**Kick-off memo: four-finger pneumatic soft gripper**

Packing lines and bearing shops want a robot gripper that picks round parts without marking them. We will build a four-finger pneumatic soft gripper, 1,000 a year, for at most €250 each in parts and assembly.

**Parts handled**
- Picked from above by a rim 47 to 70 mm across and up to 14 mm high. The smallest is a 6204 ball bearing (47 x 14 mm, 106 g).
- Payload is 0.6 kg, lifted at 1 g. The heavy parts measure 60 mm or more and may be lightly oiled.
- Jar lids are packed too, so whatever touches the part must be available in food grade. The tool is wiped down each shift.

**Duty**
- 300 open-and-close cycles a minute, so that a grip costs the robot 0.1 s.
- A finger lasts one million cycles and can be changed on site.
- One person changes part size with the gripper staying on the robot, and can return to a setting within 1 mm.
- In a jam, a 50 N sideways push at the finger roots must not bend the frame or shift a setting.

**Interfaces**
- Robot flange ISO 9409-1-50-4-M6. The -40-4-M6 and -31.5-4-M5 patterns should fit too.
- One 8 mm air tube from a separate controller: -85 to 120 kPa, 60 l/min. It normally runs at 100 kPa to grip and -80 kPa to open. No wiring on the gripper.

**Limits**
- Fingertips 180 to 240 mm from the robot's face, to keep the wrist above tray walls.
- Everything inside a 200 mm circle at the widest setting.
- Mass at most 0.9 kg.

Processes and suppliers are open.

# The design

## What each pad must press

Lifting 0.6 kg at 1 g takes 0.6 x 9.81 x 2 = 11.8 N of friction. I assume a friction of 0.8 on dry parts and 0.5 on oiled ones. Each of four pads then needs 3.7 N dry and 5.9 N oiled.

A rubber finger of this size has limited torque: 0.15 N m at 100 kPa. I estimate 2.8 N at the pad if it just touches the part at rest, which is too little. If the finger is set inside the part's outline, its own spring adds to the air: about 4.6 N at 4 mm inside and 6.9 N at 8 mm. So vacuum must first open the finger past the part. I estimate 11.3 mm of opening at the top of a 14 mm rim, which clears both settings.

## Choices of layout

| Question | Chosen | Alternative, and why it loses |
|---|---|---|
| Covering 47 to 70 mm | Modules that slide in slots and are clamped by hand | Fixed fingers that just touch a 47 mm part open to 47 + 2 x 11.3 = 69.6 mm, so a 70 mm rim doesn't pass. Powered slides add cost and mass |
| Distance from the robot | One central 10 mm rod | Four pillars stand in the way of keys and tubes |
| Sealing a finger | Root squeezed between cup, lid and insert | A bonded root can't be changed on site |
| Sharing the air | One block with four outlets | A chain of tees makes the last finger's run much longer |

## Setting the fingers

The cross plate spans 96 mm. Each arm has two 4.2 mm slots, and the washers stop against the ends of a pocket after 15.5 mm of travel. Opposite tips rest 39 to 70 mm apart. Set 4 mm inside, they take parts of 47 to 78 mm; set 8 mm inside, 55 to 86 mm. A scale with 1 mm ticks guides the return to a setting.

Two M4 screws pull a T-nut against the bracket's lips and so clamp the bracket to the plate. At 1.2 N m each gives 1.2 / (0.2 x 0.004) = 1,500 N. At a friction of 0.15 the pair resists 450 N of sliding, against the 50 N push. The same screws free the sideways setting.

In their slots alone, the two screws would let a module turn 11.5 degrees before they bind. So a key on the T-nut runs in a groove under the arm. Its 0.1 mm of play over a length of 5.1 mm allows 1.1 degrees, and the nut's 0.3 mm over 20 mm in the bracket another 0.9. The pad's face is 8.1 mm from the screws, so these 2 degrees move it 8.1 x sin 2 = 0.3 mm either way. For the sideways place, the bracket's top has 1 mm ticks that are read against the arm's sides, up to 3 mm either way.

## The finger and its root

The finger is a 55.5 mm bellows with three ribs on its back and a pad in front. The rib flanks are 2 mm thick and the pad 4 to 5 mm, so pressure stretches the back and curls the finger inward. Silicone of 65 Shore A comes in food grade and stretches enough to be stripped off its core.

The root sits in a cup, with the bracket's leg as its lid. A hollow insert squeezes the 2 mm rubber wall by 0.5 mm, a quarter, and metal meets metal at the rim, which limits the squeeze. At 120 kPa the air pushes the cup off with about 22 x 20 x 0.12 = 53 N. The squeezed rubber pushes the same way, with a force that has to be measured before release. Two M3 screws hold the top, and two 2 mm pins hook the bottom.

## Rod and robot flange

Finger, bracket, plate and disc add up to 121.5 mm. A free rod length of 90 mm brings the tips to 211.5 mm and leaves height for the tube loops, which rise about 77 mm above the plate.

The 50 N push acts 134 mm below the upper clamp: 6.7 N m. Where the end thread hollows the rod its section modulus is 91 mm³, so the stress is 73 MPa, against a yield of about 240 MPa. A slit clamp grips each end. A flat in a matching pocket and an M5 end screw keep the hand from turning or dropping if a clamp slackens.

Four radial slots in the disc serve all three bolt circles, and each circle has its own pin hole.

## Air for 300 cycles a minute

I estimate 0.2 l a cycle, so 300 take the full 60 l/min. The inlet's 5 mm bore has the area of the four 2.5 mm outlets together, 19.6 mm². The distributor is forked, so it slips on to the rod from the side after the frame is built. Each 6 x 4 mm tube has a loop of slack for the radial setting.

## Making 1,000 grippers and 4,000 modules

| Piece | Material | Process | What it asks of the shape |
|---|---|---|---|
| Cross plate, rod clamps, distributor | Aluminium 6061-T6 | Milled, anodised | Corner radii, straight drillings |
| Flange disc, centring ring | Aluminium 6061-T6 | Turned; disc also milled; both anodised | Seats about one axis |
| Rod | Stainless 303 | Turned; flats milled | Plain round |
| Bracket | Aluminium 6063-T6 | Extruded, sawn, milled, anodised | One section across its width |
| T-nut | Steel 11SMnPb30 | Milled, nickel plated | Square bar |
| Housing | Zinc | Die cast, chrome plated | Draft, 1.5 mm walls |
| Finger | Silicone | Moulded | Rounded core, stretchable neck |
| Root insert | Acetal | Injection moulded | Draft |

The cost limit decides the housing. Milling 4,000 deep cups a year costs machine time on each one, while a die spreads its cost and leaves only the air port to tap. Zinc's weight is the price. Chrome plating makes the cup easy to wipe.

Screws, washers, pins, push-in fittings, plugs, gaskets and polyurethane tube are bought.

## Assembly and finger changes

1. Press the pins into the bracket. Put the insert into the finger and the finger into the housing, hook the housing on the pins, swing it shut and screw it. Add the elbow and leak test the module.
2. Slide in the T-nuts and screw the modules under the plate, with the nuts' keys in its grooves.
3. Press the locating pin into the disc and screw the rod to the disc. Pinch the upper clamp, then bolt down its foot.
4. Slide on the lower clamp, screw the plate to the rod's end and pinch the clamp. Reach its foot screws through the disc's slots, then press in the centring ring.
5. Slip on the distributor, bolt the gripper to the robot, and fit the inlet and tubes.

To change a finger, pull its tube, swing the elbow aside, undo two M3 screws and unhook the cup.

## Check against the brief

| Target | Verdict |
|---|---|
| Rims 47 to 70 mm | Met by the settings: 47 to 78 mm at 4 mm inside |
| Opening over a 14 mm rim | To be tested; 11.3 mm estimated |
| 0.6 kg at 1 g | To be tested; estimated 4.6 N against 3.7 dry, 6.9 against 5.9 oiled |
| Food grade | Met by the silicone grade specified |
| No marks on the part | To be tested on polished rims; only the silicone touches them |
| 300 cycles a minute, 0.1 s a grip | To be tested; uses all of the supply, so if a cycle takes more than 0.2 l, the air space must shrink or the buyer be asked for more flow |
| One million cycles | To be tested |
| Finger change on site | Met: two screws |
| Part size changed on the robot | Met: two M4 screws a module, reached with a key from above |
| Setting within 1 mm | To be tested in radius, where half a tick of reading and the nut's 0.3 mm of play add up to 0.8 mm, in angle, where play moves the pad 0.3 mm either way, and sideways, where a scale has 1 mm ticks |
| Wiped down each shift | To be tested with the cleaner used; the made metal parts outside are anodised, plated or stainless |
| 50 N push | To be tested; rod at 73 MPa |
| Robot flanges | Met for the 50 mm pattern; the others bolt up but need their own centring ring and a pin in their own hole, and the 31.5 mm one takes M5 screws and a 5 mm pin |
| One 8 mm tube, no wiring | Met |
| Tips 180 to 240 mm out | Met: 211.5 mm |
| 200 mm circle | Met: 172 mm at the widest setting |
| 0.9 kg | To be weighed; 0.69 to 0.77 kg estimated |
| €250 | Not costed; parts and assembly must be priced before release; four equal modules, the extruded bracket and the cast housing serve it |

These weak spots stay open:
- The first rib touches the housing in use and may wear. The life test must include this contact; if the rib wears through, its shape has to change.
- The acetal creeps, which lowers the seal's squeeze over time. Aged modules must be leak tested; if they fail, the insert needs a stiffer plastic.
- With its screws loose, a module can still turn 2 degrees either way, and nothing stops it at a sideways setting but the eye on the scale. Whether it returns within 1 mm has to be tested; if not, the bracket needs a stop.
- Soft fingers let a part sway in fast sideways moves. The sideways acceleration they can stand has to be found and stated for the robot's program.
- Venting alone neither holds nor releases a part dependably, because the preset spring still presses. Release takes vacuum, and a burst line must be treated as a dropped part. The manual must therefore allow the gripper only in a robot cell with an interlocked guard that stops a thrown 0.6 kg part, also because the oiled grip has only 6.9 / 5.9 = 1.17 times the force it needs. The buyer has yet to confirm such a cell.
- Taking the lower clamp off means removing the distributor. The pressed ring can stay: less foot, washer and screw head, the rod leaves 90 - 5 - 1.6 - 5 = 78 mm for an angled key on the foot screws.

design.py (build123d, millimetres) builds the pieces and their assembly, and ends with product, the parts list, where each made piece names the folder of its shop programs. Its other words: bodies: what moves as one, the first standing still; joins: how the copies of a body hold; joints: a tree, each at 0 in the pose drawn; holds_by: the pair that keeps a setting, or hand, or load; loose: taken away before the rest moves; stops: copies that meet at the end of a range; cables: drawn only; order: each copy with the way it comes from, and how far; show: about six seconds of the product at work; stands: false if it is held, hung or bolted down; mounted: what a wall, door or bench holds; comes_out: pulls right out; prop: only held or worked on; hosted: borne by the machine named in part_of; bends: pressed aside as the other moves; part_of: the larger machine; limbs: a latch, tab or flap that bends as part of its piece; carries: the load of its use; yearly: how many are made in a year; spec: the ratings, loads, sizes and flows of such a product; turn: leaves its place by turning; drives: what moves each axis; tools: tool points with their payload. Part 1 of 2:

FILE: design.py
"""Four-finger pneumatic soft gripper: silicone bellows fingers on a slotted cross plate."""

import functools
import math

from build123d import *


# Cross plate; origin in the middle of its underside
ARMS = 4
PLATE_T, ARM_REACH, ARM_W, ARM_END_R, ARM_ROOT_R, PLATE_EDGE = 10, 48, 22, 6, 14, 0.3
SLOT_W, SLOT_L, SLOT_PITCH, SLOT_MID = 4.2, 22, 10, 35.25
TRAVEL = 15.5  # opposite tips 39 to 70 apart at rest
POCKET_FLOOR, POCKET_W, POCKET_R = 3, 18, 3.5
POCKET_FROM, POCKET_STEP = 14.5, 1.2  # the floor's step stops the washers
TICK_PITCH, TICKS, TICK_DEEP, FIFTH_TICK_DEEP = 1, 16, 0.15, 0.3
KEYWAY_L, KEYWAY_W, KEYWAY_DEEP = 23, 2, 1.5  # the groove under each arm for the T-nut's key
CLAMP_PCD, CLAMP_ANGLE = 32, 45  # four M5
PILOT_DEEP, PILOT_R, RECESS_D, RECESS_DEEP = 3, 2, 13, 5  # the pocket that clocks the rod by its flat, and the recess for its screw

# Finger module; origin on the bracket's top inner edge, x outward
SETTING = 31.5  # radius of the module's screws as set
BRACKET_W, BRACKET_H, LEG_T, LEG_H, LEG_R = 30, 44, 4.5, 36.2, 1.5
HEAD_L, HEAD_H, HEAD_BEVEL, PROFILE_R = 17, 9.5, 4.2, 0.6
TONGUE_W = 21.6
T_X, T_MOUTH, T_LIP, T_W, T_SIDE, T_POINT, T_FLOOR_R = 11, 5.4, 2, 8.4, 4.6, 8.3, 2
GANG_AT, GANG_D, GANG_SEAT_D, GANG_SEAT_DEEP = (3.5, -4.7), 4.2, 5, 3  # for the M4 bolt that gangs modules
DOWEL_Z, DOWEL_D, DOWEL_DEEP = -28.2, 3, 5  # for the pins between ganged modules
TAB_SCREW_Z, TAB_SCREW_PITCH = -13.9, 15
HOOK_X, HOOK_Z, HOOK_D, HOOK_L, HOOK_OUT, HOOK_RIDGE_D = 2.6, -41.2, 2, 6, 1.5, 2.1  # grooved pins, driven to the floor of their holes
HOOK_SWING, HOOK_DROP = 6, 6  # the housing is lifted on to the pins at this tilt, and swung shut
NUT_W, NUT_H, NUT_R, NUT_NECK_W, NUT_NECK_H = 8, 4, 3, 5.1, 1.6
NUT_L, NUT_LEAD_R = 20, 1.2
NUT_KEY_W, NUT_KEY_H = 1.9, 1.2  # the key squares the module to its arm; its height is over the bracket's top
SIDE_SET, SIDE_OUT = 3, 20  # the usual sideways setting, and how far the bracket slides before it comes off its nut

# Housing, finger and insert; origin on the bracket's inner face, level with the housing's underside
HOUSING_BACK, HOUSING_W, HOUSING_H, HOUSING_R, HOUSING_FOOT_R = 33.5, 27.5, 26.5, 3.5, 0.9
SIDE_DRAFT, TOP_DRAFT, CORE_DRAFT = 2, 0.7, 1.2
WALL, CAST_R = 1.5, 0.5
TAB_T, TAB_TOP, TAB_R, TAB_EDGE_R, TAB_ROOT_R = 4.7, 33.8, 4.5, 0.6, 0.5
TAB_HOLE_D, TAB_SINK_D = 3.5, 6.3
EAR_TIP, EAR_H, EAR_R, EAR_OUT = 0.2, 7.3, 2.6, 14.2
HOOK_SLOT_W, HOOK_SLOT_OUT = 2.2, 12.7
PORT_Z, PORT_BOSS_D = 18.5, 9  # M5 x 0.8 air port with a flat gasket seat
ROOT_BACK, ROOT_W, ROOT_R, ROOT_WALL, ROOT_LOW, ROOT_TOP = 29.5, 22.2, 3.5, 2, 4.2, 24.5
ROOT_FRONT_R = 0.5  # the root fills the corners between cup and leg, so the seal is backed all round
SEAT_TOP, NECK_BACK, NECK_R, AIR_HOLE_D = 11, 18.5, 6.5, 4
NECK_FOOT_R, NECK_HEAD_R = 0.8, 1.5  # the neck's coves, which the housing's notch follows
LEDGE_W, LEDGE_PITCH = 1.5, 8  # two ribs on the floor carry the root's shoulder
SQUEEZE = 0.5  # a quarter of the root's wall
INSERT_WALL, INSERT_DRAFT, BEAD_LEAD, BEAD_H = 3, 0.6, 1.2, 2.4  # the wall backs the bead at the insert's open end
BACKING_W = 4  # a rib opposite the air hole squeezes the root against the bracket's leg, and so keeps the insert on the port's seal

# Finger, as it is moulded and rests; rows are (x, depth below the housing). Its ribs are as full at rest as when it grips
FINGER_L, FINGER_W, TIP_W, TAPER_FROM = 55.5, 24, 15, 42
BACK_FROM, RIB_EDGE_R, RIB_DRAFT, SEAM_STEP, SEAM_W = 6.5, 2.2, 3, 0.2, 0.7
PAD_STEP = 4.5  # where the pad stands out from the root
PAD_FACE = [(3.2, PAD_STEP), (4.0, 13), (4.6, 22), (4.6, 31), (3.9, 38), (3.0, 46), (2.9, 51), (2.9, FINGER_L)]
PAD_BACK = [(8.1, -3), (9.0, 6), (9.9, 16), (10.4, 26), (10.1, 35), (9.1, 42), (7.6, 48.5), (5.5, FINGER_L)]
GROOVE_FIRST, GROOVE_PITCH, GROOVES, GROOVE_L, GROOVE_W, GROOVE_DEEP = 12, 7, 5, 16, 3.5, 0.9
RIDGE_FIRST, RIDGE_PITCH, RIDGES, RIDGE_L, RIDGE_W, RIDGE_DEEP = 44.5, 1.8, 5, 12, 0.9, 0.4
FIELD_W, FIELD_END = 18, 7.5  # the sunk field at the pad's top
# The ribbed back: each row is a point of the middle section, then the same point beside the rounded edge.
RIBS = [
    ((18.6, -2.0), (17.2, -2.0)), ((18.9, -0.6), (17.4, 0.0)), ((20.2, 0.3), (18.6, 1.9)),
    ((23.0, 0.5), (22.0, 2.5)), ((26.8, 1.0), (26.4, 2.7)), ((30.3, 2.2), (30.2, 2.8)), ((32.4, 3.8), (32.3, 3.9)), ((32.9, 6.3), (32.8, 6.3)),
    ((32.4, 8.8), (32.3, 8.7)), ((30.3, 10.7), (30.2, 9.8)), ((26.8, 12.3), (26.4, 10.3)), ((23.4, 12.7), (22.4, 10.7)), ((21.1, 12.8), (19.0, 11.4)), ((20.3, 13.6), (17.9, 13.7)),
    ((21.2, 14.4), (19.2, 16.1)), ((23.9, 14.5), (22.9, 16.7)), ((27.6, 15.0), (27.2, 16.9)), ((31.2, 16.5), (31.1, 17.1)), ((33.3, 18.1), (33.2, 18.2)), ((33.8, 20.6), (33.7, 20.6)),
    ((33.3, 23.1), (33.2, 23.0)), ((31.2, 25.0), (31.1, 24.1)), ((27.6, 26.8), (27.2, 24.7)), ((24.1, 27.5), (23.1, 25.1)), ((21.7, 27.6), (19.7, 25.9)), ((20.9, 28.5), (18.5, 28.3)),
    ((21.8, 29.4), (19.8, 30.8)), ((24.5, 29.7), (23.6, 31.9)), ((27.8, 31.1), (27.3, 32.9)), ((31.1, 33.3), (30.9, 34.0)), ((33.0, 35.3), (32.9, 35.4)), ((33.4, 38.0), (33.3, 38.0)),
    ((33.0, 41.0), (32.9, 40.7)), ((30.9, 42.8), (30.7, 42.1)), ((26.2, 43.4), (26.0, 42.3)), ((21.6, 43.6), (21.2, 42.5)), ((17.8, 45.0), (17.2, 43.4)),
    ((14.8, 48.2), (14.2, 45.1)), ((11.7, 52.1), (11.6, 46.8)), ((8.9, 53.8), (8.8, 47.9)), ((5.0, 54.0), (6.2, 48.2)),
]
# The air space, likewise in the middle and beside its rounded edge: down the neck, round three chambers and the tip, and up the pad.
# The flanks are 2 thick, the sides and the ribs' crests 3, the pad 4 to 5
ROOM = [
    ((21.5, -7.7), (20.5, -7.7)), ((18.2, -6), (17.2, -6)), ((16.6, -3.8), (15.4, -3.8)), ((16.4, -1.7), (15.2, -1.7)), ((16.9, 0.7), (15.7, 1.1)), ((19.4, 2.2), (18, 3.3)),
    ((22.6, 2.5), (21.2, 3.9)), ((25.8, 2.9), (24, 4.2)), ((29, 4.1), (26.6, 4.5)), ((30.3, 6.3), (28.2, 6.4)), ((29, 8.8), (26.6, 8.4)), ((25.8, 10.3), (24, 8.8)), ((23, 10.7), (21.3, 9.2)),
    ((19.9, 11.2), (18.2, 10.2)), ((18.3, 13.7), (16.4, 13.7)), ((20, 16.1), (18.4, 17.2)),
    ((23.4, 16.5), (21.8, 18)), ((26.6, 16.9), (24.6, 18.3)), ((29.8, 18.3), (27.3, 18.7)), ((31.1, 20.6), (28.9, 20.7)), ((29.8, 23.1), (27.3, 22.7)), ((26.6, 24.8), (24.6, 23.2)), ((23.7, 25.5), (21.9, 23.8)),
    ((20.5, 26), (18.8, 24.9)), ((18.9, 28.6), (17, 28.4)), ((20.6, 31.1), (19, 32)),
    ((23.7, 31.6), (22.2, 33.1)), ((26.5, 32.8), (24.7, 33.9)), ((29.3, 34.9), (27, 35.2)), ((30.4, 37.6), (28.2, 37.4)), ((29, 39.9), (26.8, 39.3)), ((25.4, 40.6), (23.8, 39.7)), ((21, 40.9), (20.2, 40)),
    ((16.4, 42.3), (16, 41.1)), ((13, 44.8), (13, 42.7)), ((10.5, 45.5), (10.5, 43.3)), ((8.6, 42.9), (8.6, 41.2)),
]
ROOM_FRONT = [(8.5, 37.5), (9, 31), (9.1, 24), (8.7, 16), (8.3, 9), (7.6, 3), (7, -2), (6.8, -5), (6.8, -7.7)]
ROOM_W, ROOM_FLARE, ROOM_EDGE_R = 18, 0.6, 1.5  # its width at the housing, how it widens to the tip, and its edges
BEND_AT, CURL, SPREAD = (12, 0, 0.5), 12.5, 17.3  # from rest the tip goes 12 in at 100 kPa and 17 out at -80 kPa

# Push-in fittings, M5 x 0.8 for 6 mm tube; origin on the port's face, z out of the port
TUBE_D, STUD_L, STUD_BORE, GASKET_D, GASKET_T = 6, 3.8, 2.5, 7.6, 1.2
STUD_HEX, STUD_COLLAR_D, STUD_COLLAR_H, STUD_TOP = 8, 7.8, 1.4, 9.5
SPIGOT_D, SPIGOT_L = 5.6, 4
ELBOW_AXIS, ELBOW_ARM_D, ELBOW_D, ELBOW_NECK, ELBOW_TOP, ELBOW_SEAM, TUBE_STOP = 14.8, 7.6, 11, 2.8, 12, 0.1, 2.8
GUIDE_D, GUIDE_H, SLEEVE_D, SLEEVE_H, CAP_L, CAP_W, CAP_T = 10.2, 1, 7.6, 0.8, 10.8, 9, 1.3
SWIVEL, SWING = 10, 5.5  # each elbow is turned on its stud, and its tube swings aside with it, off the setting screws
TUBE_ARC_R, TUBE_ARC_Z, TUBE_ARC_LEAN = 59, 7, 27  # a point of each tube's arc: radius, height over the plate, lean
LOOP_R, LOOP_TOP, LOOP_SIDE, LOOP_LEAN = 19, 74, 12, 22  # the loop that gives each tube slack for the radial setting
STRAIGHT_HEX, STRAIGHT_HEX_TOP, STRAIGHT_TOP = 10, 8, 14
# The inlet's fitting, G1/8 for 8 mm tube
FEED_D, FEED_R, G_D, G_PITCH, G_DRILL = 8, 26, 9.728, 0.907, 8.8
INLET_STUD_L, INLET_BORE, INLET_GASKET_D, INLET_HEX, INLET_TOP = 5.5, 5, 13, 14, 18

# Rod, with a flat and an M5 thread at each end
ROD_D, ROD_FREE, ROD_PLAY, LEAD_IN = 10, 90, 0.02, 0.5
ROD_FLAT_DEEP, ROD_FLAT_L, ROD_FLAT_ANGLE, DIMPLE_DEEP = 1, 3.5, -45, 1.2
ROD_TAP_DEEP, ROD_DRILL_DEEP, ROD_CENTRE_D = 14, 17, 5.8

# Rod clamp; origin on its foot, in the bore
CLAMP_L, CLAMP_END_W, CLAMP_FOOT, CLAMP_H, CLAMP_BOSS_D = 41, 7.2, 5, 10, 18
LUG_W, LUG_ROOT_R, PINCH_Y, SLIT_W = 12, 3.3, 11, 1
PINCH_SEAT_X, PINCH_SEAT_D = 2.5, 7.5  # the pinch screw is sunk, so that the robot's screws pass it
M4_CLEAR, M5_CLEAR, M6_CLEAR, M5_DRILL = 4.5, 5.5, 6.6, 4.2

# Flange disc for ISO 9409-1-31.5-4-M5, -40-4-M6 and -50-4-M6; origin in its underside
DISC_D, DISC_T, DISC_EDGE = 63, 12, 0.5
ROBOT_FLANGES = [(31.5, 5, 270), (40, 6, 90), (50, 6, 0)]  # bolt circle, its locating pin, the pin's angle
ROBOT_SCREW_ANGLE, ROBOT_SEAT_W, ROBOT_SEAT_DEEP = 45, 10.5, 6.5  # four counterbored slots, clear of the clamp, serve all three circles
PIN_L, PIN_PRESS = 16, 0.02
# Centring ring for the 31.5 H7 recess of ISO 9409-1-50; the smaller flanges take one with a 25 or 20 head. Origin on the disc's robot face
RING_D, RING_PLAY, RING_H, RING_BORE = 31.5, 0.03, 4, 16
RING_SEAT_D, RING_SEAT_DEEP, RING_FOOT, RING_PRESS = 20, 3.5, 3, 0.04

# Distributor, a cross-drilled block whose fork slips sideways on to the rod; origin under its hub, x toward the inlet
HUB_D, HUB_H, BLOCK_W, BLOCK_H, BLOCK_R, FORK_W = 20, 6, 36, 14, 2.5, 10.1
PASSAGE_OFF, PASSAGE_Z, PORT_TAP_DEEP, INLET_TAP_DEEP, INLET_DEEP = 11, 11, 5.5, 7, 8.5
SET_SCREW_D, SET_SCREW_L, SET_SCREW_TIP, SET_SCREW_Z = 3, 6, 0.6, 3.5  # it goes in over the head of a clamp screw
PLUG_HEAD_H, PLUG_KEY = 1.8, 2.5  # low heads, so that a key passes them on its way to the setting screws

# Socket screws: thread -> head diameter, key; their DIN 7980 spring washers: thread -> diameter, thickness
SCREWS, WASHERS = {4: (7, 3), 5: (8.5, 4), 6: (10, 5)}, {4: (7, 1.2), 5: (8.8, 1.6)}
MODULE_SCREW_L, CLAMP_SCREW_L, PINCH_SCREW_L, ROD_SCREW_L, ROBOT_SCREW_L = 10, 14, 8, 14, 12  # tightened to 1.2, 4, 2, 4 and 7 N m
FLAT_SCREW_L, FLAT_HEAD_D, FLAT_HEAD_H = 8, 5.5, 1.65  # ISO 2009 M3
# At 100 kPa a pad presses with 2.8 N where it rests, 4.6 N when it is set 4 inside the part's outline, and 6.9 N at 8 inside.
# At -80 kPa it opens by 11.3, level with the workpiece's top. Set 4 inside, as the inner stop allows on any part from 47,
# the pads hold 15 N of a dry part (friction 0.8): the payload in a lift of 1.5 g. An oiled part (0.5) needs 8 inside, and so a size of 55.
PAYLOAD = 0.6  # kg, for all four fingers
WORK_D, WORK_BORE, WORK_H = 47, 20, 14  # the workpiece, a 6204 ball bearing

# Sizes that follow
PLATE_Z = FINGER_L + BRACKET_H
PLATE_TOP = PLATE_Z + PLATE_T
DISC_Z = PLATE_TOP + ROD_FREE
ROD_L = ROD_FREE + 2 * PILOT_DEEP
POCKET_L = TRAVEL + WASHERS[4][0]
POCKET_TO = SLOT_MID + POCKET_L / 2
TICK_FIRST = SLOT_MID - TRAVEL / 2
SLIDE = [TICK_FIRST - SETTING, TICK_FIRST + TRAVEL - SETTING]
SKEW = round(math.degrees((KEYWAY_W - NUT_KEY_W) / NUT_NECK_W), 1)  # a T-nut turns until its key binds in the groove
HOOK_HOLE_DEEP = HOOK_L - HOOK_OUT
BOSS_FACE = ROOT_BACK - SQUEEZE
INSERT_LOW = ROOT_LOW + ROOT_WALL
PRESET = round(math.degrees(math.asin(-SLIDE[0] / (FINGER_L - 2 * WORK_H / 3))), 1)  # how far the workpiece spreads a finger that is set at the inner stop
BLOCK_TOP = HUB_H + BLOCK_H
DIMPLE_Z = PILOT_DEEP + CLAMP_H + SET_SCREW_Z
ROBOT_CIRCLE, ROBOT_PIN, ROBOT_PIN_ANGLE = ROBOT_FLANGES[-1]  # the flange that ring, pin and screws are fitted for
ROBOT_SLOT_FROM, ROBOT_SLOT_TO = ROBOT_FLANGES[0][0] / 2, ROBOT_CIRCLE / 2
ON_BASE = (Align.CENTER, Align.CENTER, Align.MIN)
UNDER_TOP = (Align.CENTER, Align.CENTER, Align.MAX)


def tan(degrees):
    return math.tan(math.radians(degrees))


def polar(radius, degrees):
    return radius * math.cos(math.radians(degrees)), radius * math.sin(math.radians(degrees))


def corner_arcs(corners):
    """For each corner (x, y, radius) of a closed outline: where its arc starts, its middle and its end."""
    arcs = []
    for k, (x, y, radius) in enumerate(corners):
        at = Vector(x, y)
        back, on = ((Vector(*c[:2]) - at).normalized() for c in (corners[k - 1], corners[(k + 1) % len(corners)]))
        half = math.acos(back.dot(on)) / 2
        run = radius / math.tan(half)
        arcs.append((at + back * run, at + (back + on).normalized() * radius * (1 / math.sin(half) - 1), at + on * run))
    return arcs


def rounded_outline(corners):
    """A face from corners (x, y, radius)."""
    arcs, edges = corner_arcs(corners), []
    for before, (start, middle, end) in zip(arcs[-1:] + arcs, arcs):
        if (start - before[2]).length > 1e-6:
            edges.append(Edge.make_line(before[2], start))
        if (end - start).length > 1e-6:
            edges.append(Edge.make_three_point_arc(start, middle, end))
    face = Face(Wire(edges))
    return face if face.normal_at().Z > 0 else -face


def frustum(a, b):
    """A block with flat faces between two rings of corners."""
    sides = [[a[k - 1], a[k], b[k], b[k - 1]] for k in range(len(a))]
    return Solid(Shell([Face(Wire.make_polygon(corners)) for corners in (a, b, *sides)])).fix()


# ---------------------------------------------------------------- frame

def plate_corners():
    half = ARM_W / 2
    arm = [(ARM_REACH, -half, ARM_END_R), (ARM_REACH, half, ARM_END_R), (half, half, ARM_ROOT_R)]
    turned = [(Vector(x, y).rotate(Axis.Z, 360 / ARMS * k), r) for k in range(ARMS) for x, y, r in arm]
    return [(round(v.X, 6), round(v.Y, 6), r) for v, r in turned]


def ticks():
    """The scale across the rim of the arm along +x: place and depth."""
    return [(TICK_FIRST + k * TICK_PITCH, TICK_DEEP if k % 5 else FIFTH_TICK_DEEP) for k in range(TICKS)]


def pilot_corners():
    """The pocket for the rod's end: three walls touch the round, and the fourth the flat."""
    r = ROD_D / 2
    turned = [Vector(x, y).rotate(Axis.Z, ROD_FLAT_ANGLE) for x, y in ((r - ROD_FLAT_DEEP, -r), (r - ROD_FLAT_DEEP, r), (-r, r), (-r, -r))]
    return [(v.X, v.Y, PILOT_R) for v in turned]


def make_cross_plate():
    with BuildPart() as scale_marks:
        with BuildSketch(Plane.XZ):
            for x, deep in ticks():
                Polygon((x, PLATE_T - deep), (x + deep + 0.1, PLATE_T + 0.1), (x - deep - 0.1, PLATE_T + 0.1), align=None)
        extrude(amount=ARM_W)
    with BuildPart() as plate:
        extrude(rounded_outline(plate_corners()), PLATE_T)
        chamfer(plate.edges().filter_by(Plane.XY), PLATE_EDGE)
        for floor, inner in ((POCKET_FLOOR + POCKET_STEP, POCKET_FROM), (POCKET_FLOOR, POCKET_TO - POCKET_L)):
            with BuildSketch(Plane.XY.offset(floor)):
                with PolarLocations((inner + POCKET_TO) / 2, ARMS):
                    RectangleRounded(POCKET_TO - inner, POCKET_W, POCKET_R)
            extrude(amount=PLATE_T, mode=Mode.SUBTRACT)
        with BuildSketch():
            with PolarLocations(SLOT_MID, ARMS), GridLocations(0, SLOT_PITCH, 1, 2):
                SlotOverall(SLOT_L, SLOT_W)
        extrude(amount=POCKET_FLOOR, mode=Mode.SUBTRACT)
        with BuildSketch():
            with PolarLocations(SLOT_MID, ARMS):
                SlotOverall(KEYWAY_L, KEYWAY_W)
        extrude(amount=KEYWAY_DEEP, mode=Mode.SUBTRACT)
        extrude(Plane.XY.offset(PLATE_T) * rounded_outline(pilot_corners()), -PILOT_DEEP, mode=Mode.SUBTRACT)
        chamfer(plate.edges(Select.LAST).group_by(Axis.Z)[-1], PLATE_EDGE)
        with Locations((0, 0, PLATE_T)):
            Hole(M5_CLEAR / 2)
            with PolarLocations(CLAMP_PCD / 2, 4, CLAMP_ANGLE):
                Hole(5 / 2)  # M5
        Cylinder(RECESS_D / 2, RECESS_DEEP, align=ON_BASE, mode=Mode.SUBTRACT)
        with PolarLocations(0, ARMS):
            add(scale_marks.part, mode=Mode.SUBTRACT)
    return plate.part


def lug_corners(root):
    x, tip = LUG_W / 2, PINCH_Y + CLAMP_H / 2
    return [(x, root, LUG_ROOT_R), (x, tip, 0), (-x, tip, 0), (-x, root, LUG_ROOT_R)]


def clamp_foot_corners():
    """The foot's flanks run from its ends as tangents to the boss."""
    x, y, r = CLAMP_L / 2, CLAMP_END_W / 2, CLAMP_BOSS_D / 2
    apex = r / math.sin(math.atan2(y, x) + math.acos(r / math.hypot(x, y)))
    return [(x, -y, 0), (x, y, 0), *lug_corners(apex - (apex - y) * LUG_W / CLAMP_L), (-x, y, 0), (-x, -y, 0), (0, -apex, r)]


def clamp_boss_corners():
    """The boss runs into the lug by two fillets."""
    r = CLAMP_BOSS_D / 2
    blend = math.acos((LUG_W / 2 + LUG_ROOT_R) / (r + LUG_ROOT_R))
    root = (r + LUG_ROOT_R) * math.sin(blend) - LUG_ROOT_R * math.tan(blend / 2)
    return [(r, -r, r), (r, r * math.tan(blend / 2), r), *lug_corners(root), (-r, r * math.tan(blend / 2), r), (-r, -r, r)]


def make_rod_clamp():
    with BuildPart() as clamp:
        extrude(rounded_outline(clamp_foot_corners()), CLAMP_FOOT)
        extrude(rounded_outline(clamp_boss_corners()), CLAMP_H)
        with BuildSketch(Plane.YZ):
            with Locations((PINCH_Y, CLAMP_H / 2)):
                Rectangle(CLAMP_H, 2 * CLAMP_H, align=(Align.MIN, Align.CENTER))
                Circle(CLAMP_H / 2, mode=Mode.SUBTRACT)
        extrude(amount=LUG_W, both=True, mode=Mode.SUBTRACT)
        with Locations(Plane.XY.offset(CLAMP_H), Plane.XY.rotated((180, 0, 0))):
            CounterSinkHole(ROD_D / 2, ROD_D / 2 + PLATE_EDGE, CLAMP_H, 90)
        with GridLocations(CLAMP_PCD, 0, 2, 1):
            Hole(M5_CLEAR / 2)
        with Locations(Plane((PINCH_SEAT_X, PINCH_Y, CLAMP_H / 2), z_dir=(1, 0, 0))):
            CounterBoreHole(4 / 2, M4_CLEAR / 2, PINCH_SEAT_X, LUG_W)  # M4 beyond the slit
            Cylinder(PINCH_SEAT_D / 2, CLAMP_L, align=ON_BASE, mode=Mode.SUBTRACT)
        Box(SLIT_W, CLAMP_L, CLAMP_H, align=(Align.CENTER, Align.MIN, Align.MIN), mode=Mode.SUBTRACT)
    return clamp.part


def make_rod():
    r = (ROD_D - ROD_PLAY) / 2
    with BuildPart() as rod:
        Cylinder(r, ROD_L, align=ON_BASE)
        chamfer(rod.edges().filter_by(GeomType.CIRCLE), LEAD_IN)
        for end in (Plane.XY.offset(ROD_L), Plane.XY.rotated((180, 0, 0))):
            with Locations(end):
                CounterSinkHole(5 / 2, ROD_CENTRE_D / 2, ROD_TAP_DEEP, 60)  # M5
                Hole(M5_DRILL / 2, ROD_DRILL_DEEP)
                with Locations((r - ROD_FLAT_DEEP, 0, 0)):
                    Box(ROD_D, ROD_D, ROD_FLAT_L, align=(Align.MIN, Align.CENTER, Align.MAX), mode=Mode.SUBTRACT)
        with Locations(Plane((r - DIMPLE_DEEP, 0, DIMPLE_Z), z_dir=(1, 0, 0))):  # for the point of the distributor's set screw
            Cone(0, 2 * DIMPLE_DEEP, 2 * DIMPLE_DEEP, align=ON_BASE, mode=Mode.SUBTRACT)
    return rod.part


def make_flange_disc():
    with BuildPart() as disc:
        Cylinder(DISC_D / 2, DISC_T, align=ON_BASE)
        chamfer(disc.edges().filter_by(GeomType.CIRCLE), DISC_EDGE)
        extrude(rounded_outline(pilot_corners()), PILOT_DEEP, mode=Mode.SUBTRACT)
        chamfer(disc.edges(Select.LAST).group_by(Axis.Z)[0], PLATE_EDGE)
        with Locations((0, 0, DISC_T)):
            CounterBoreHole(M5_CLEAR / 2, RECESS_D / 2, RECESS_DEEP)
            Hole(RING_SEAT_D / 2, RING_SEAT_DEEP)  # H7
        chamfer(disc.edges(Select.LAST).sort_by(Axis.Z)[-1], PLATE_EDGE)
        with GridLocations(CLAMP_PCD, 0, 2, 1):
            Hole(5 / 2)  # M5
        for width, deep in ((M6_CLEAR, DISC_T), (ROBOT_SEAT_W, ROBOT_SEAT_DEEP)):
            with BuildSketch():
                with PolarLocations((ROBOT_SLOT_FROM + ROBOT_SLOT_TO) / 2, 4, ROBOT_SCREW_ANGLE):
                    SlotCenterToCenter(ROBOT_SLOT_TO - ROBOT_SLOT_FROM, width)
            extrude(amount=deep, mode=Mode.SUBTRACT)
        for circle, pin, angle in ROBOT_FLANGES:
            with Locations(Plane((*polar(circle / 2, angle), 0), z_dir=(0, 0, -1))):
                CounterSinkHole((pin - PIN_PRESS) / 2, pin / 2 + PLATE_EDGE, DISC_T, 90)  # reamed
    return disc.part


def make_centring_ring():
    with BuildPart() as ring:
        Cylinder((RING_D - RING_PLAY) / 2, RING_H, align=ON_BASE)
        Cylinder((RING_SEAT_D + RING_PRESS) / 2, RING_FOOT, align=UNDER_TOP)
        rims = ring.edges().filter_by(GeomType.CIRCLE).group_by(Axis.Z)
        chamfer(rims[0] + rims[-1], LEAD_IN)
        Hole(RING_BORE / 2)
    return ring.part


def block_face(angle, across, z):
    """A port's seat on a side of the distributor, z out of the port."""
    return Plane(Vector(BLOCK_W / 2, across, z).rotate(Axis.Z, angle), x_dir=(0, 0, 1), z_dir=(*polar(1, angle), 0))


# Three drillings, each shut by a plug, make a U round the fork; an outlet stands on each end and corner of it.
DRILLINGS = [block_face(180, PASSAGE_OFF, PASSAGE_Z), block_face(180, -PASSAGE_OFF, PASSAGE_Z), block_face(90, -PASSAGE_OFF, PASSAGE_Z)]
DRILLING_DEEP = BLOCK_W / 2 + PASSAGE_OFF
OUTLETS = [Plane((x * PASSAGE_OFF, y * PASSAGE_OFF, BLOCK_TOP)) for x, y in ((-1, -1), (1, -1), (1, 1), (-1, 1))]
INLET = block_face(0, 0, HUB_H + BLOCK_H / 2)
SET_SCREW = Plane((0, -HUB_D / 2, SET_SCREW_Z), z_dir=(0, -1, 0))


def fork_corners():
    """The gap in the distributor's fork, with a lead-in at its mouth."""
    x, r = -BLOCK_W / 2, FORK_W / 2
    side = [(x - 1, r + LEAD_IN + 1, 0), (x + LEAD_IN, r, 0), (r, r, r)]
    return [(a, -b, radius) for a, b, radius in side] + side[::-1]


def make_distributor():
    with BuildPart() as block:
        with BuildSketch(Plane.XY.offset(HUB_H)):
            RectangleRounded(BLOCK_W, BLOCK_W, BLOCK_R)
        extrude(amount=BLOCK_H)
        chamfer(block.edges().filter_by(Plane.XY), PLATE_EDGE)
        Cylinder(HUB_D / 2, HUB_H, align=ON_BASE)
        extrude(rounded_outline(fork_corners()), BLOCK_TOP, mode=Mode.SUBTRACT)
        with Locations(INLET):
            CounterBoreHole(G_DRILL / 2, G_D / 2, INLET_TAP_DEEP, INLET_DEEP)  # G1/8
        for ports, deep in ((DRILLINGS, DRILLING_DEEP), (OUTLETS, BLOCK_TOP - PASSAGE_Z)):
            with Locations(*ports):
                CounterBoreHole(M5_DRILL / 2, 5 / 2, PORT_TAP_DEEP, deep)  # M5
        with Locations(*[port.offset(-DRILLING_DEEP) for port in DRILLINGS]):  # the drill's point
            Cone(0, M5_DRILL / 2, M5_DRILL / 2 * tan(31), align=UNDER_TOP, mode=Mode.SUBTRACT)
        with Locations(SET_SCREW):
            Cylinder(SET_SCREW_D / 2, HUB_D / 2, align=UNDER_TOP, mode=Mode.SUBTRACT)  # M3
    return block.part


# ---------------------------------------------------------------- finger module

def bracket_corners():
    """The extruded section: x, z, corner radius."""
    mouth, side, r = T_MOUTH / 2, T_W / 2, PROFILE_R
    return [(0, 0, r), (0, -BRACKET_H, r), (LEG_T, -BRACKET_H, r), (LEG_T, -HEAD_H, r), (HEAD_L - HEAD_BEVEL, -HEAD_H, 2 * r),
            (HEAD_L, HEAD_BEVEL - HEAD_H, 2 * r), (HEAD_L, 0, 2 * r), (T_X + mouth, 0, r), (T_X + mouth, -T_LIP, r / 2), (T_X + side, -T_LIP, r / 2),
            (T_X + side, -T_SIDE, r), (T_X, -T_POINT, T_FLOOR_R), (T_X - side, -T_SIDE, r), (T_X - side, -T_LIP, r / 2),
            (T_X - mouth, -T_LIP, r / 2), (T_X - mouth, 0, r)]


def make_bracket():
    with BuildPart() as bracket:
        extrude(Plane.XZ * rounded_outline(bracket_corners()), BRACKET_W / 2, both=True)
        with BuildSketch(Plane.YZ):  # the sideways scale, read against the arm's sides
            for middle in (-ARM_W / 2, ARM_W / 2):
                for k in range(-SIDE_SET, SIDE_SET + 1):
                    y, deep = middle + k * TICK_PITCH, TICK_DEEP if k else FIFTH_TICK_DEEP
                    Polygon((y, -deep), (y + deep + 0.1, 0.1), (y - deep - 0.1, 0.1), align=None)
        extrude(amount=HEAD_L, mode=Mode.SUBTRACT)
        notch = rounded_outline([(-1, -LEG_H, 0), (-1, -BRACKET_H - 1, 0), (LEG_T + 1, -BRACKET_H - 1, 0), (LEG_T + 1, 2 * LEG_R - LEG_H, 0),
                                 (LEG_T, 2 * LEG_R - LEG_H, 0), (LEG_T, -LEG_H, LEG_R)])
        for side in (1, -1):
            extrude(Plane.XZ.offset(side * TONGUE_W / 2) * notch, BRACKET_W, dir=(0, -side, 0), mode=Mode.SUBTRACT)
            end = lambda x, y, z: Plane((x, side * y, z), z_dir=(0, side, 0))
            with Locations(end(GANG_AT[0], BRACKET_W / 2, GANG_AT[1])):
                CounterBoreHole(GANG_D / 2, GANG_SEAT_D / 2, GANG_SEAT_DEEP)
            with Locations(end(LEG_T / 2, BRACKET_W / 2, DOWEL_Z)):
                Cylinder(DOWEL_D / 2, DOWEL_DEEP, align=UNDER_TOP, mode=Mode.SUBTRACT)
            with Locations(end(HOOK_X, TONGUE_W / 2, HOOK_Z)):
                Cylinder(HOOK_D / 2, HOOK_HOLE_DEEP, align=UNDER_TOP, mode=Mode.SUBTRACT)  # H11 for a DIN 1474 grooved pin
            with Locations(Plane((LEG_T, side * TAB_SCREW_PITCH / 2, TAB_SCREW_Z), z_dir=(1, 0, 0))):
                Cylinder(3 / 2, LEG_T, align=UNDER_TOP, mode=Mode.SUBTRACT)  # M3
    return bracket.part


def make_t_nut():
    """Origin between the shoulders that bear on the T-slot's lips."""
    w, neck = NUT_W / 2, NUT_NECK_W / 2
    with BuildPart() as nut:
        section = rounded_outline([(-w, 0, 0), (-w, -NUT_H, NUT_R), (w, -NUT_H, NUT_R), (w, 0, 0), (neck, 0, 0), (neck, NUT_NECK_H, 0), (-neck, NUT_NECK_H, 0), (-neck, 0, 0)])
        extrude(Plane.XZ * section, NUT_L / 2, both=True)
        with BuildSketch():
            RectangleRounded(NUT_W, NUT_L, NUT_LEAD_R)
        extrude(amount=NUT_H, both=True, mode=Mode.INTERSECT)
        Box(NUT_NECK_W, NUT_KEY_W, T_LIP + NUT_KEY_H, align=ON_BASE)  # key
        with GridLocations(0, SLOT_PITCH, 1, 2):
            Hole(4 / 2)  # M4
    return nut.part


def drafted(back, width, low, high, side=SIDE_DRAFT, top=0.0, bottom=0.0, front=LEG_T):
    """A block from x = front to back, whose sizes hold at the housing's rim and shrink outward by the three drafts."""
    ends = []
    for x in (front, back):
        run = x - LEG_T
        y, z0, z1 = width / 2 - run * tan(side), low + run * tan(bottom), high - run * tan(top)
        ends.append([(x, -y, z0), (x, y, z0), (x, y, z1), (x, -y, z1)])
    return frustum(*ends)


def long_edges(shape):
    """The edges that run outward, lowest first."""
    return shape.edges().filter_by(lambda e: abs((e.end_point() - e.start_point()).X) > 0.95 * e.length).sort_by(Axis.Z)


def root_outline(inset=0.0, back=ROOT_BACK, back_r=ROOT_R, front=LEG_T, front_r=ROOT_R):
    """The finger's root from above, which follows the housing's draft."""
    half = lambda x: ROOT_W / 2 - inset - (x - LEG_T) * tan(SIDE_DRAFT)
    x0, x1 = front + inset, back - inset
    r0, r1 = max(front_r - inset, 0), back_r - inset
    return rounded_outline([(x0, -half(x0), r0), (x1, -half(x1), r1), (x1, half(x1), r1), (x0, half(x0), r0)])


@functools.cache
def coved_neck(front=LEG_T):
    """The finger's neck with a cove all round at each end."""
    with BuildPart(mode=Mode.PRIVATE) as spool:
        extrude(root_outline(back=NECK_BACK, back_r=NECK_R, front=front), ROOT_LOW)
        with BuildSketch(Plane.XY.offset(-1), Plane.XY.offset(ROOT_LOW)):
            Rectangle(2 * HOUSING_BACK, HOUSING_BACK)
        extrude(amount=1)
        for z, radius in ((0, NECK_FOOT_R), (ROOT_LOW, NECK_HEAD_R)):
            fillet(spool.edges().filter_by_position(Axis.Z, z, z).filter_by(lambda e: e.length < HOUSING_BACK), radius)
    return spool.part


@functools.cache
def neck_notch():
    """The housing's notch for the neck, open toward the rim, with its edges rounded to the coves."""
    with BuildPart(mode=Mode.PRIVATE) as notch:
        with BuildSketch(Plane.XY.offset(-1)):
            Rectangle(2 * HOUSING_BACK, HOUSING_BACK)
        extrude(amount=1 + WALL)
        extrude(root_outline(front=-LEG_T), ROOT_LOW)
        add(coved_neck(front=-LEG_T), mode=Mode.INTERSECT)
    return notch.part


@functools.cache
def housing_body():
    """The housing's outside behind the rim: cup and screw tab."""
    with BuildPart(mode=Mode.PRIVATE) as cup:
        add(drafted(HOUSING_BACK, HOUSING_W, 0, HOUSING_H, top=TOP_DRAFT, bottom=TOP_DRAFT))
        fillet([*long_edges(cup)[2:], *cup.faces().sort_by(Axis.X)[-1].edges()], HOUSING_R)
    with BuildPart(mode=Mode.PRIVATE) as envelope:
        add(drafted(HOUSING_BACK + 1, HOUSING_W, 0, TAB_TOP, top=TOP_DRAFT, bottom=TOP_DRAFT))
        fillet(long_edges(envelope)[2:], TAB_R)
        fillet(long_edges(envelope)[:2], HOUSING_FOOT_R)
    with BuildPart(mode=Mode.PRIVATE) as tab:
        add(drafted(LEG_T + TAB_T, HOUSING_W, HOUSING_H / 2, TAB_TOP, top=TOP_DRAFT))
        fillet(long_edges(tab)[2:], TAB_R)
        fillet(tab.faces().sort_by(Axis.X)[-1].edges().sort_by(Axis.Z)[1:], TAB_EDGE_R)
    with BuildPart(mode=Mode.PRIVATE) as body:
        add(cup.part)
        add(envelope.part, mode=Mode.INTERSECT)
        add(tab.part)
        fillet(body.edges().filter_by_position(Axis.X, LEG_T + TAB_T - TAB_EDGE_R / 2, LEG_T + TAB_T + 0.1).filter_by_position(Axis.Z, HOUSING_H - HOUSING_R, HOUSING_H), TAB_ROOT_R)
        with BuildSketch(Plane.XY):  # cored screw holes
            lean = TAB_T * tan(2 * CORE_DRAFT)
            Polygon((0, 0), (0, TAB_HOLE_D / 2 - lean / 2), (TAB_T - (TAB_SINK_D - TAB_HOLE_D) / 2, TAB_HOLE_D / 2), (TAB_T, TAB_SINK_D / 2), (TAB_T, 0), align=None)
        pin = revolve(axis=Axis.X, mode=Mode.PRIVATE)
        with Locations((LEG_T, 0, BRACKET_H + TAB_SCREW_Z)), GridLocations(0, TAB_SCREW_PITCH, 1, 2):
            add(pin, mode=Mode.SUBTRACT)
    return body.part


@functools.cache
def housing_room():
    """The room for the finger's root: a close seat below, a cored-out space above, the neck's notch and the port's boss."""
    with BuildPart(mode=Mode.PRIVATE) as upper:
        add(drafted(HOUSING_BACK - WALL, HOUSING_W - 2 * WALL, SEAT_TOP, HOUSING_H - WALL, top=CORE_DRAFT, bottom=CORE_DRAFT))
        fillet([*long_edges(upper), *upper.faces().sort_by(Axis.X)[-1].edges()], HOUSING_R - WALL - 0.5)
        with Locations(Plane((BOSS_FACE, 0, PORT_Z), z_dir=(1, 0, 0))):
            Cone(PORT_BOSS_D / 2, PORT_BOSS_D / 2 + 0.4, HOUSING_BACK - BOSS_FACE, align=ON_BASE, mode=Mode.SUBTRACT)
    with BuildPart(mode=Mode.PRIVATE) as room:
        extrude(root_outline(front_r=0), SEAT_TOP + 3)
        add(drafted(HOUSING_BACK, HOUSING_W, WALL, HOUSING_H, bottom=CORE_DRAFT), mode=Mode.INTERSECT)
        with GridLocations(0, LEDGE_PITCH, 1, 2):
            add(drafted(HOUSING_BACK, LEDGE_W, 0, ROOT_LOW - 0.4, side=-CORE_DRAFT / 2, top=-CORE_DRAFT), mode=Mode.SUBTRACT)
        fillet(room.edges().filter_by(lambda e: e.bounding_box().max.Z < 2 * WALL and e.center().X > LEG_T + 1), CAST_R)
        add([neck_notch(), upper.part])
    return room.part


@functools.cache
def housing_ears():
    """Two ears beside the bracket's tongue, drafted toward the gripper's centre."""
    with BuildPart(mode=Mode.PRIVATE) as ears:
        lean, rise = (LEG_T - EAR_TIP) * tan(SIDE_DRAFT), (LEG_T - EAR_TIP) * tan(CORE_DRAFT)
        side_view = rounded_outline([(LEG_T, 0, 0), (LEG_T, EAR_H, 0), (EAR_TIP, EAR_H - rise, EAR_R), (EAR_TIP, rise, HOUSING_FOOT_R)])
        extrude(Plane.XZ * side_view, BRACKET_W, both=True)
        with BuildSketch():
            Polygon((LEG_T, ROOT_W / 2), (LEG_T, EAR_OUT), (EAR_TIP, EAR_OUT - lean), (EAR_TIP, ROOT_W / 2 + lean), align=None)
            mirror(about=Plane.XZ)
        extrude(amount=EAR_H, mode=Mode.INTERSECT)
        add(neck_notch(), mode=Mode.SUBTRACT)
    return ears.part


def hook_slots(top=EAR_H + 1):
    """The slots in the ears, open upward, that take the hook pins."""
    low, slots = BRACKET_H + HOOK_Z - HOOK_SLOT_W / 2 - 0.1, []
    for side in (1, -1):
        ends = []
        for z in (low, top):
            grow = (z - low) * tan(CORE_DRAFT)
            x, out = HOOK_SLOT_W / 2 + grow, HOOK_SLOT_OUT + grow
            ends.append([(HOOK_X + a, side * b, z) for a, b in ((-x, TONGUE_W / 2 - 1), (x, TONGUE_W / 2 - 1), (x, out), (-x, out))])
        slots.append(frustum(*ends))
    return slots


def make_housing():
    with BuildPart() as housing:
        add(housing_body())
        add(housing_room(), mode=Mode.SUBTRACT)
        add(housing_ears())
        add(hook_slots(), mode=Mode.SUBTRACT)
        with Locations(Plane((HOUSING_BACK, 0, PORT_Z), z_dir=(1, 0, 0))):
            Hole(5 / 2)  # M5
    return housing.part


def inset_rows(points, by):
    """Points of the back's outline, moved into the rubber."""
    out = []
    for k, (x, d) in enumerate(points):
        before, after = points[max(k - 1, 0)], points[min(k + 1, len(points) - 1)]
        a, b = Vector(x - before[0], d - before[1]), Vector(after[0] - x, after[1] - d)
        way = sum((v.normalized() for v in (a, b) if v.length), Vector()).normalized()
        out.append((x - by * way.Y, d + by * way.X))
    return out


def section_points(rows, swell, inset):
    """A lengthwise section's points. swell: 1 in the middle, 0 beside the rounded edge."""
    return inset_rows([(e[0] + (m[0] - e[0]) * swell, e[1] + (m[1] - e[1]) * swell) for m, e in rows], inset)


def section_wire(line, *corners):
    """A curve through the line's points, closed straight across by way of the corners."""
    back = [line[-1], *corners, line[0]]
    return Wire([Edge.make_spline(line, parameters=list(range(len(line)))), *(Edge.make_line(a, b) for a, b in zip(back, back[1:]))])


def back_section(across, swell, inset):
    """A section of the ribbed back. across: -1 to 1 over its width."""
    place = lambda x, d: Vector(x, across * (FINGER_W / 2 - SEAM_STEP - (x - BACK_FROM) * tan(RIB_DRAFT)), -d)
    points = section_points(RIBS, swell, inset)
    return section_wire([place(*p) for p in points], place(BACK_FROM, points[0][1]))


def room_section(across, swell, inset):
    """A section of the air space."""
    place = lambda x, d: Vector(x, across * (ROOM_W / 2 - (x - BACK_FROM) * tan(RIB_DRAFT) + d * tan(ROOM_FLARE)), -d)
    return section_wire([place(*p) for p in section_points(ROOM + [(p, p) for p in ROOM_FRONT], swell, inset)])


def crowned_loft(section, width, edge_r):
    """A solid through lengthwise sections, crowned across its width and rounded at both edges."""
    edge = 1 - edge_r / (width / 2)
    crown = [(edge * f, 1 - f * f, 0) for f in (0, 0.25, 0.5, 0.75, 1)]
    rounding = [(edge + (1 - edge) * math.sin(a), -0.25 * math.sin(a), edge_r * (1 - math.cos(a))) for a in (math.radians(40), math.radians(80))]
    stations = crown + rounding
    return Solid.make_loft([section(*s) for s in [(-a, s, i) for a, s, i in stations[:0:-1]] + stations])


def pad_curve(rows, shift=0.0):
    return Edge.make_spline([Vector(x + shift, -d) for x, d in rows])


def pad_layer(shift):
    """All that lies in front of the pad's face, moved in by shift, seen from the side."""
    face = pad_curve(PAD_FACE, shift)
    a, b = face.position_at(0), face.position_at(1)
    corners = [b, Vector(0, b.Y), Vector(0, a.Y), a]
    return Face(Wire([face, *(Edge.make_line(p, q) for p, q in zip(corners, corners[1:]))]))


def seam_band():
    """The ridge that the mould's parting leaves along the pad's back edge, seen from the side."""
    near, far = (pad_curve(PAD_BACK, shift).trim(0.02, 0.78) for shift in (-SEAM_W + 0.15, 0.15))
    return Face(Wire([near, far, *(Edge.make_line(near.position_at(t), far.position_at(t)) for t in (0, 1))]))


@functools.cache
def finger_body():
    """The finger's outside: ribbed back, pad, neck and root."""
    half = FINGER_W / 2
    with BuildPart(mode=Mode.PRIVATE) as finger:
        add(crowned_loft(back_section, FINGER_W, RIB_EDGE_R))
        with BuildSketch(Plane.XZ):
            with BuildLine():
                add([pad_curve(PAD_FACE), pad_curve(PAD_BACK)])
                Polyline((PAD_FACE[0][0], -PAD_STEP), (LEG_T, -PAD_STEP), (LEG_T, -PAD_BACK[0][1]), (PAD_BACK[0][0], -PAD_BACK[0][1]))
                Line((PAD_FACE[-1][0], -FINGER_L), (PAD_BACK[-1][0], -FINGER_L))
            make_face()
        extrude(amount=half, both=True)
        extrude(Plane.XZ * seam_band(), half + SEAM_STEP, both=True)
        split(bisect_by=Plane.XY, keep=Keep.BOTTOM)
        taper = (half - TIP_W / 2) / (FINGER_L - TAPER_FROM)
        with BuildSketch(Plane.YZ):
            Polygon((half + 2 * taper, 2 - TAPER_FROM), (TIP_W / 2 - taper, -FINGER_L - 1), (half + 2 * taper, -FINGER_L - 1), align=None)
            mirror(about=Plane.YZ)
        extrude(amount=HOUSING_BACK, mode=Mode.SUBTRACT)
        with BuildPart(mode=Mode.PRIVATE) as grooves:
            with BuildSketch(Plane.YZ):
                with Locations(*[(0, -GROOVE_FIRST - k * GROOVE_PITCH) for k in range(GROOVES)]):
                    RectangleRounded(GROOVE_L, GROOVE_W, GROOVE_DEEP)
                with Locations((0, -PAD_STEP)):
                    RectangleRounded(FIELD_W, 2 * (FIELD_END - PAD_STEP), 2 * GROOVE_DEEP)
            extrude(amount=BACK_FROM)
            extrude(Plane.XZ * pad_layer(GROOVE_DEEP), half, both=True, mode=Mode.INTERSECT)
        with BuildPart(mode=Mode.PRIVATE) as ridges:
            with BuildSketch(Plane.YZ):
                with Locations(*[(0, -RIDGE_FIRST - k * RIDGE_PITCH) for k in range(RIDGES)]):
                    SlotOverall(RIDGE_L, RIDGE_W)
            extrude(amount=BACK_FROM)
            extrude(Plane.XZ * pad_layer(RIDGE_DEEP), half, both=True, mode=Mode.INTERSECT)
        add([grooves.part, ridges.part], mode=Mode.SUBTRACT)
        with BuildPart(mode=Mode.PRIVATE) as neck:
            extrude(finger.faces().filter_by(Plane.XY).group_by(Axis.Z)[-1], ROOT_LOW / 2, dir=(0, 0, 1))
            extrude(Plane.XY.offset(ROOT_LOW / 2) * root_outline(), ROOT_LOW / 2)
            add(coved_neck(), mode=Mode.INTERSECT)
        add(neck.part)
        extrude(Plane.XY.offset(ROOT_LOW) * root_outline(front_r=ROOT_FRONT_R), ROOT_TOP - ROOT_LOW)
    return finger.part


@functools.cache
def finger_room(top=ROOT_TOP + 1):
    """The air space: three chambers on one channel, the passage through the neck, and the root's mouth."""
    with BuildPart(mode=Mode.PRIVATE) as room:
        add(crowned_loft(room_section, ROOM_W, ROOM_EDGE_R))
        extrude(Plane.XY.offset(INSERT_LOW) * root_outline(ROOT_WALL), top - INSERT_LOW)
    return room.part


def make_finger():
    with BuildPart() as finger:
        add(finger_body())
        add(finger_room(), mode=Mode.SUBTRACT)
        with Locations(Plane((ROOT_BACK, 0, PORT_Z), z_dir=(1, 0, 0))):
            Hole(AIR_HOLE_D / 2, 2 * ROOT_WALL)
    return finger.part


def insert_layers(layers, radius=ROOT_R):
    """A solid through the root's outline at (z, inset)."""
    return Solid.make_loft([(Plane.XY.offset(z) * root_outline(inset, back_r=radius, front_r=radius)).outer_wire() for z, inset in layers], ruled=True)

def insert_body():
    """The insert's outside: lead-in, sealing bead, drafted wall, and the backing rib that rises from the bead."""
    bead, top = INSERT_LOW + BEAD_LEAD, ROOT_TOP
    lean = lambda z: (z - PORT_Z) * tan(INSERT_DRAFT)
    shoulder = bead + BEAD_H + SQUEEZE
    rib = []
    for z in (bead + BEAD_H, top):
        crest, half, flank = LEG_T + ROOT_WALL - SQUEEZE + lean(z) - lean(bead), BACKING_W / 2 - lean(z), 2 * SQUEEZE
        rib.append([(crest, half, z), (crest, -half, z), (crest + flank, -half - flank, z), (crest + flank, half + flank, z)])
    with BuildPart(mode=Mode.PRIVATE) as body:
        add(insert_layers([(INSERT_LOW, ROOT_WALL + 0.1), (bead, ROOT_WALL - SQUEEZE), (bead + BEAD_H, ROOT_WALL - SQUEEZE + BEAD_H * tan(INSERT_DRAFT)),
                           (shoulder, ROOT_WALL + lean(shoulder)), (top, ROOT_WALL + lean(top))]))
        add(frustum(*rib))
    return body.part


def insert_room():
    top, inset = ROOT_TOP - INSERT_WALL, ROOT_WALL + INSERT_WALL
    return insert_layers([(INSERT_LOW, inset - (top - INSERT_LOW) * tan(INSERT_DRAFT)), (top, inset)], inset + INSERT_WALL / 2)


def make_root_insert():
    with BuildPart() as insert:
        add(insert_body())
        add(insert_room(), mode=Mode.SUBTRACT)
        with Locations(Plane((ROOT_BACK - ROOT_WALL, 0, PORT_Z), z_dir=(1, 0, 0))):
            Hole(AIR_HOLE_D / 2, 2 * INSERT_WALL)
    return insert.part


# ---------------------------------------------------------------- bought parts

def make_gasket(thread=5, outside=GASKET_D):
    with BuildPart() as gasket:
        Cylinder(outside / 2, GASKET_T, align=ON_BASE)
        Hole(thread / 2)
    return gasket.part


def make_elbow_stud():
    with BuildPart() as stud:
        with BuildSketch(Plane.XY.offset(GASKET_T + STUD_COLLAR_H)):
            RegularPolygon(STUD_HEX / 2, 6, major_radius=False, rotation=15)
        extrude(amount=STUD_TOP - GASKET_T - 2 * STUD_COLLAR_H)
        with BuildSketch(Plane.XZ):
            low, high = GASKET_T + STUD_COLLAR_H, STUD_TOP - STUD_COLLAR_H
            Polygon((0, low), (STUD_HEX / 2, low), (STUD_HEX / 2 + 1, low + 0.6), (STUD_HEX / 2 + 1, high - 0.6), (STUD_HEX / 2, high), (0, high), align=None)
        revolve(axis=Axis.Z, mode=Mode.INTERSECT)
        with Locations((0, 0, GASKET_T)):
            Cylinder(STUD_COLLAR_D / 2, STUD_TOP - GASKET_T, align=ON_BASE)
            Cylinder(5 / 2, GASKET_T + STUD_L, align=UNDER_TOP)
        with Locations((0, 0, STUD_TOP)):
            CounterBoreHole(STUD_BORE / 2, SPIGOT_D / 2, SPIGOT_L)
    return stud.part


MOUTH = Plane((0, 0, ELBOW_AXIS), x_dir=(0, 1, 0), z_dir=(1, 0, 0))  # the elbow's tube socket


def make_elbow_body():
    with BuildPart() as body:
        with Locations((0, 0, STUD_TOP)):
            Cylinder(ELBOW_ARM_D / 2, ELBOW_AXIS - STUD_TOP, align=ON_BASE)
            Cylinder(SPIGOT_D / 2, SPIGOT_L, align=UNDER_TOP)
        with BuildPart(mode=Mode.PRIVATE) as socket:
            with BuildSketch(Plane.XZ):
                neck, out = ELBOW_ARM_D / 2 + 0.2, ELBOW_D / 2
                outline = rounded_outline([(0, -neck, 0), (neck, -neck, 3), (neck, ELBOW_NECK, 0), (out, ELBOW_NECK + 1, 1.5), (out, ELBOW_TOP, 0.6), (0, ELBOW_TOP, 0)])
                add(outline)
            revolve(axis=Axis.Z)
            extrude(Plane.YZ * (Pos(ELBOW_SEAM, -ELBOW_SEAM) * outline), 1.5 * ELBOW_SEAM, both=True)  # the mould's seam, down the back and round the heel
            with BuildSketch(Plane.XY.offset(ELBOW_TOP + GUIDE_H + SLEEVE_H)):  # release sleeve
                Ellipse(CAP_L / 2, CAP_W / 2)
            extrude(amount=CAP_T)
            Cylinder(SLEEVE_D / 2, ELBOW_TOP + GUIDE_H + SLEEVE_H, align=ON_BASE)
        add(MOUTH * socket.part)
        with Locations(MOUTH):
            Cylinder(STUD_BORE / 2 + 0.5, ELBOW_TOP, align=ON_BASE, mode=Mode.SUBTRACT)
            Sphere(STUD_BORE / 2 + 0.8, mode=Mode.SUBTRACT)
        with Locations(MOUTH.offset(TUBE_STOP)):
            Cylinder(TUBE_D / 2, 2 * ELBOW_TOP, align=ON_BASE, mode=Mode.SUBTRACT)
        Cylinder(STUD_BORE / 2, ELBOW_AXIS, align=ON_BASE, mode=Mode.SUBTRACT)
    return body.part


def make_guide_ring():
    with BuildPart() as ring:
        Cylinder(GUIDE_D / 2, GUIDE_H, align=ON_BASE)
        fillet(ring.edges().sort_by(Axis.Z)[-1], GUIDE_H / 2)
        Hole(SLEEVE_D / 2)
    return ring.part


def make_straight_fitting(thread=5, stud=STUD_L, bore=STUD_BORE, tube=TUBE_D, across=STRAIGHT_HEX, top=STRAIGHT_TOP):
    with BuildPart() as fitting:
        with BuildSketch(Plane.XY.offset(GASKET_T)):
            RegularPolygon(across / 2, 6, major_radius=False, rotation=30)
        extrude(amount=STRAIGHT_HEX_TOP - GASKET_T)
        with Locations((0, 0, GASKET_T)):
            Cylinder(across / 2 - 0.1, top - GASKET_T, align=ON_BASE)
            Cylinder(thread / 2, GASKET_T + stud, align=UNDER_TOP)
        with Locations((0, 0, top)):
            CounterBoreHole(bore / 2, tube / 2, top - TUBE_STOP)
            Hole((tube + SLEEVE_D - TUBE_D) / 2, SPIGOT_L)
    return fitting.part


def make_release_sleeve(tube=TUBE_D):
    with BuildPart() as sleeve:
        with Locations((0, 0, SLEEVE_H)):
            Cylinder((tube + CAP_W - TUBE_D) / 2, CAP_T, align=ON_BASE)
            Cylinder((tube + SLEEVE_D - TUBE_D) / 2, SLEEVE_H + SPIGOT_L, align=UNDER_TOP)
        Hole(tube / 2)
    return sleeve.part


def make_port_plug():
    with BuildPart() as plug:
        with Locations((0, 0, GASKET_T)):
            Cylinder(GASKET_D / 2, PLUG_HEAD_H, align=ON_BASE)
            chamfer(plug.edges().sort_by(Axis.Z)[-1], LEAD_IN)
            Cylinder(5 / 2, GASKET_T + STUD_L, align=UNDER_TOP)
        with BuildSketch(Plane.XY.offset(GASKET_T + PLUG_HEAD_H)):
            RegularPolygon(PLUG_KEY / 2, 6, major_radius=False)
        extrude(amount=-PLUG_KEY, mode=Mode.SUBTRACT)
    return plug.part


def make_cap_screw(d, length):
    head, key = SCREWS[d]
    with BuildPart() as screw:
        Cylinder(head / 2, d, align=ON_BASE)
        chamfer(screw.edges().sort_by(Axis.Z)[-1], d / 10)
        Cylinder(d / 2, length, align=UNDER_TOP)
        chamfer(screw.edges().sort_by(Axis.Z)[0], d / 8)
        with BuildSketch(Plane.XY.offset(d)):
            RegularPolygon(key / 2, 6, major_radius=False)
        extrude(amount=-0.55 * d, mode=Mode.SUBTRACT)
    return screw.part


def make_spring_washer(d):
    """DIN 7980, pressed flat."""
    with BuildPart() as washer:
        Cylinder(WASHERS[d][0] / 2, WASHERS[d][1], align=ON_BASE)
        Hole(d / 2 + 0.05)
        Box(d, 0.3, d, align=(Align.MIN, Align.CENTER, Align.CENTER), mode=Mode.SUBTRACT)
    return washer.part


def make_flat_screw():
    with BuildPart() as screw:
        with BuildSketch(Plane.XZ):
            rim = FLAT_HEAD_H - (FLAT_HEAD_D - 3) / 2
            Polygon((0, 0), (0, -FLAT_SCREW_L), (1.2, -FLAT_SCREW_L), (1.5, 0.3 - FLAT_SCREW_L), (1.5, -FLAT_HEAD_H), (FLAT_HEAD_D / 2, -rim), (FLAT_HEAD_D / 2, 0), align=None)
        revolve(axis=Axis.Z)
        Box(FLAT_HEAD_D + 1, 0.8, 0.8, align=UNDER_TOP, mode=Mode.SUBTRACT)
    return screw.part


def make_set_screw():
    """ISO 4027, with a cone point."""
    with BuildPart() as screw:
        Cylinder(SET_SCREW_D / 2, SET_SCREW_L, align=UNDER_TOP)
        chamfer(screw.edges().sort_by(Axis.Z)[0], (SET_SCREW_D - SET_SCREW_TIP) / 2)
        with BuildSketch():
            RegularPolygon(SET_SCREW_D / 4, 6, major_radius=False)
        extrude(amount=-2, mode=Mode.SUBTRACT)
    return screw.part


def make_hook_pin():
    """DIN 1474: three ridges on the half that goes in first, highest in the middle of the pin."""
    with BuildPart() as ridges:
        with Locations((0, 0, HOOK_L / 2)):
            Cone(HOOK_RIDGE_D / 2, HOOK_D / 2 - 0.01, HOOK_L / 2 - 0.4, align=ON_BASE)
        with BuildSketch():
            with PolarLocations(HOOK_D / 2, 3):
                Rectangle(HOOK_D / 2, HOOK_D / 4)
        extrude(amount=HOOK_L, mode=Mode.INTERSECT)
    with BuildPart() as pin:
        Cylinder(HOOK_D / 2, HOOK_L, align=ON_BASE)
        chamfer(pin.edges().filter_by(GeomType.CIRCLE), 0.2)
        add(ridges.part)
    return pin.part


def make_flange_pin():
    """ISO 2338, m6."""
    with BuildPart() as pin:
        Cylinder(ROBOT_PIN / 2, PIN_L, align=ON_BASE)
        chamfer(pin.edges().filter_by(GeomType.CIRCLE), ROBOT_PIN / 10)
    return pin.part


def make_workpiece():
    with BuildPart() as bearing:
        Cylinder(WORK_D / 2, WORK_H, align=ON_BASE)
        Hole(WORK_BORE / 2)
        fillet(bearing.edges().filter_by(GeomType.CIRCLE), 1)
        with BuildSketch(Plane.XY, Plane.XY.offset(WORK_H)):  # shields
            Circle(WORK_D / 2 - 3)
            Circle(WORK_BORE / 2 + 4.3, mode=Mode.SUBTRACT)
        extrude(amount=0.7, both=True, mode=Mode.SUBTRACT)
    return bearing.part


# ---------------------------------------------------------------- places

ANGLES = [360 / ARMS * k for k in range(ARMS)]
MODULES = [Rot(0, 0, a) * Pos(SETTING - T_X, 0, PLATE_Z) for a in ANGLES]
ROOTS = [m * Pos(0, 0, -BRACKET_H) for m in MODULES]
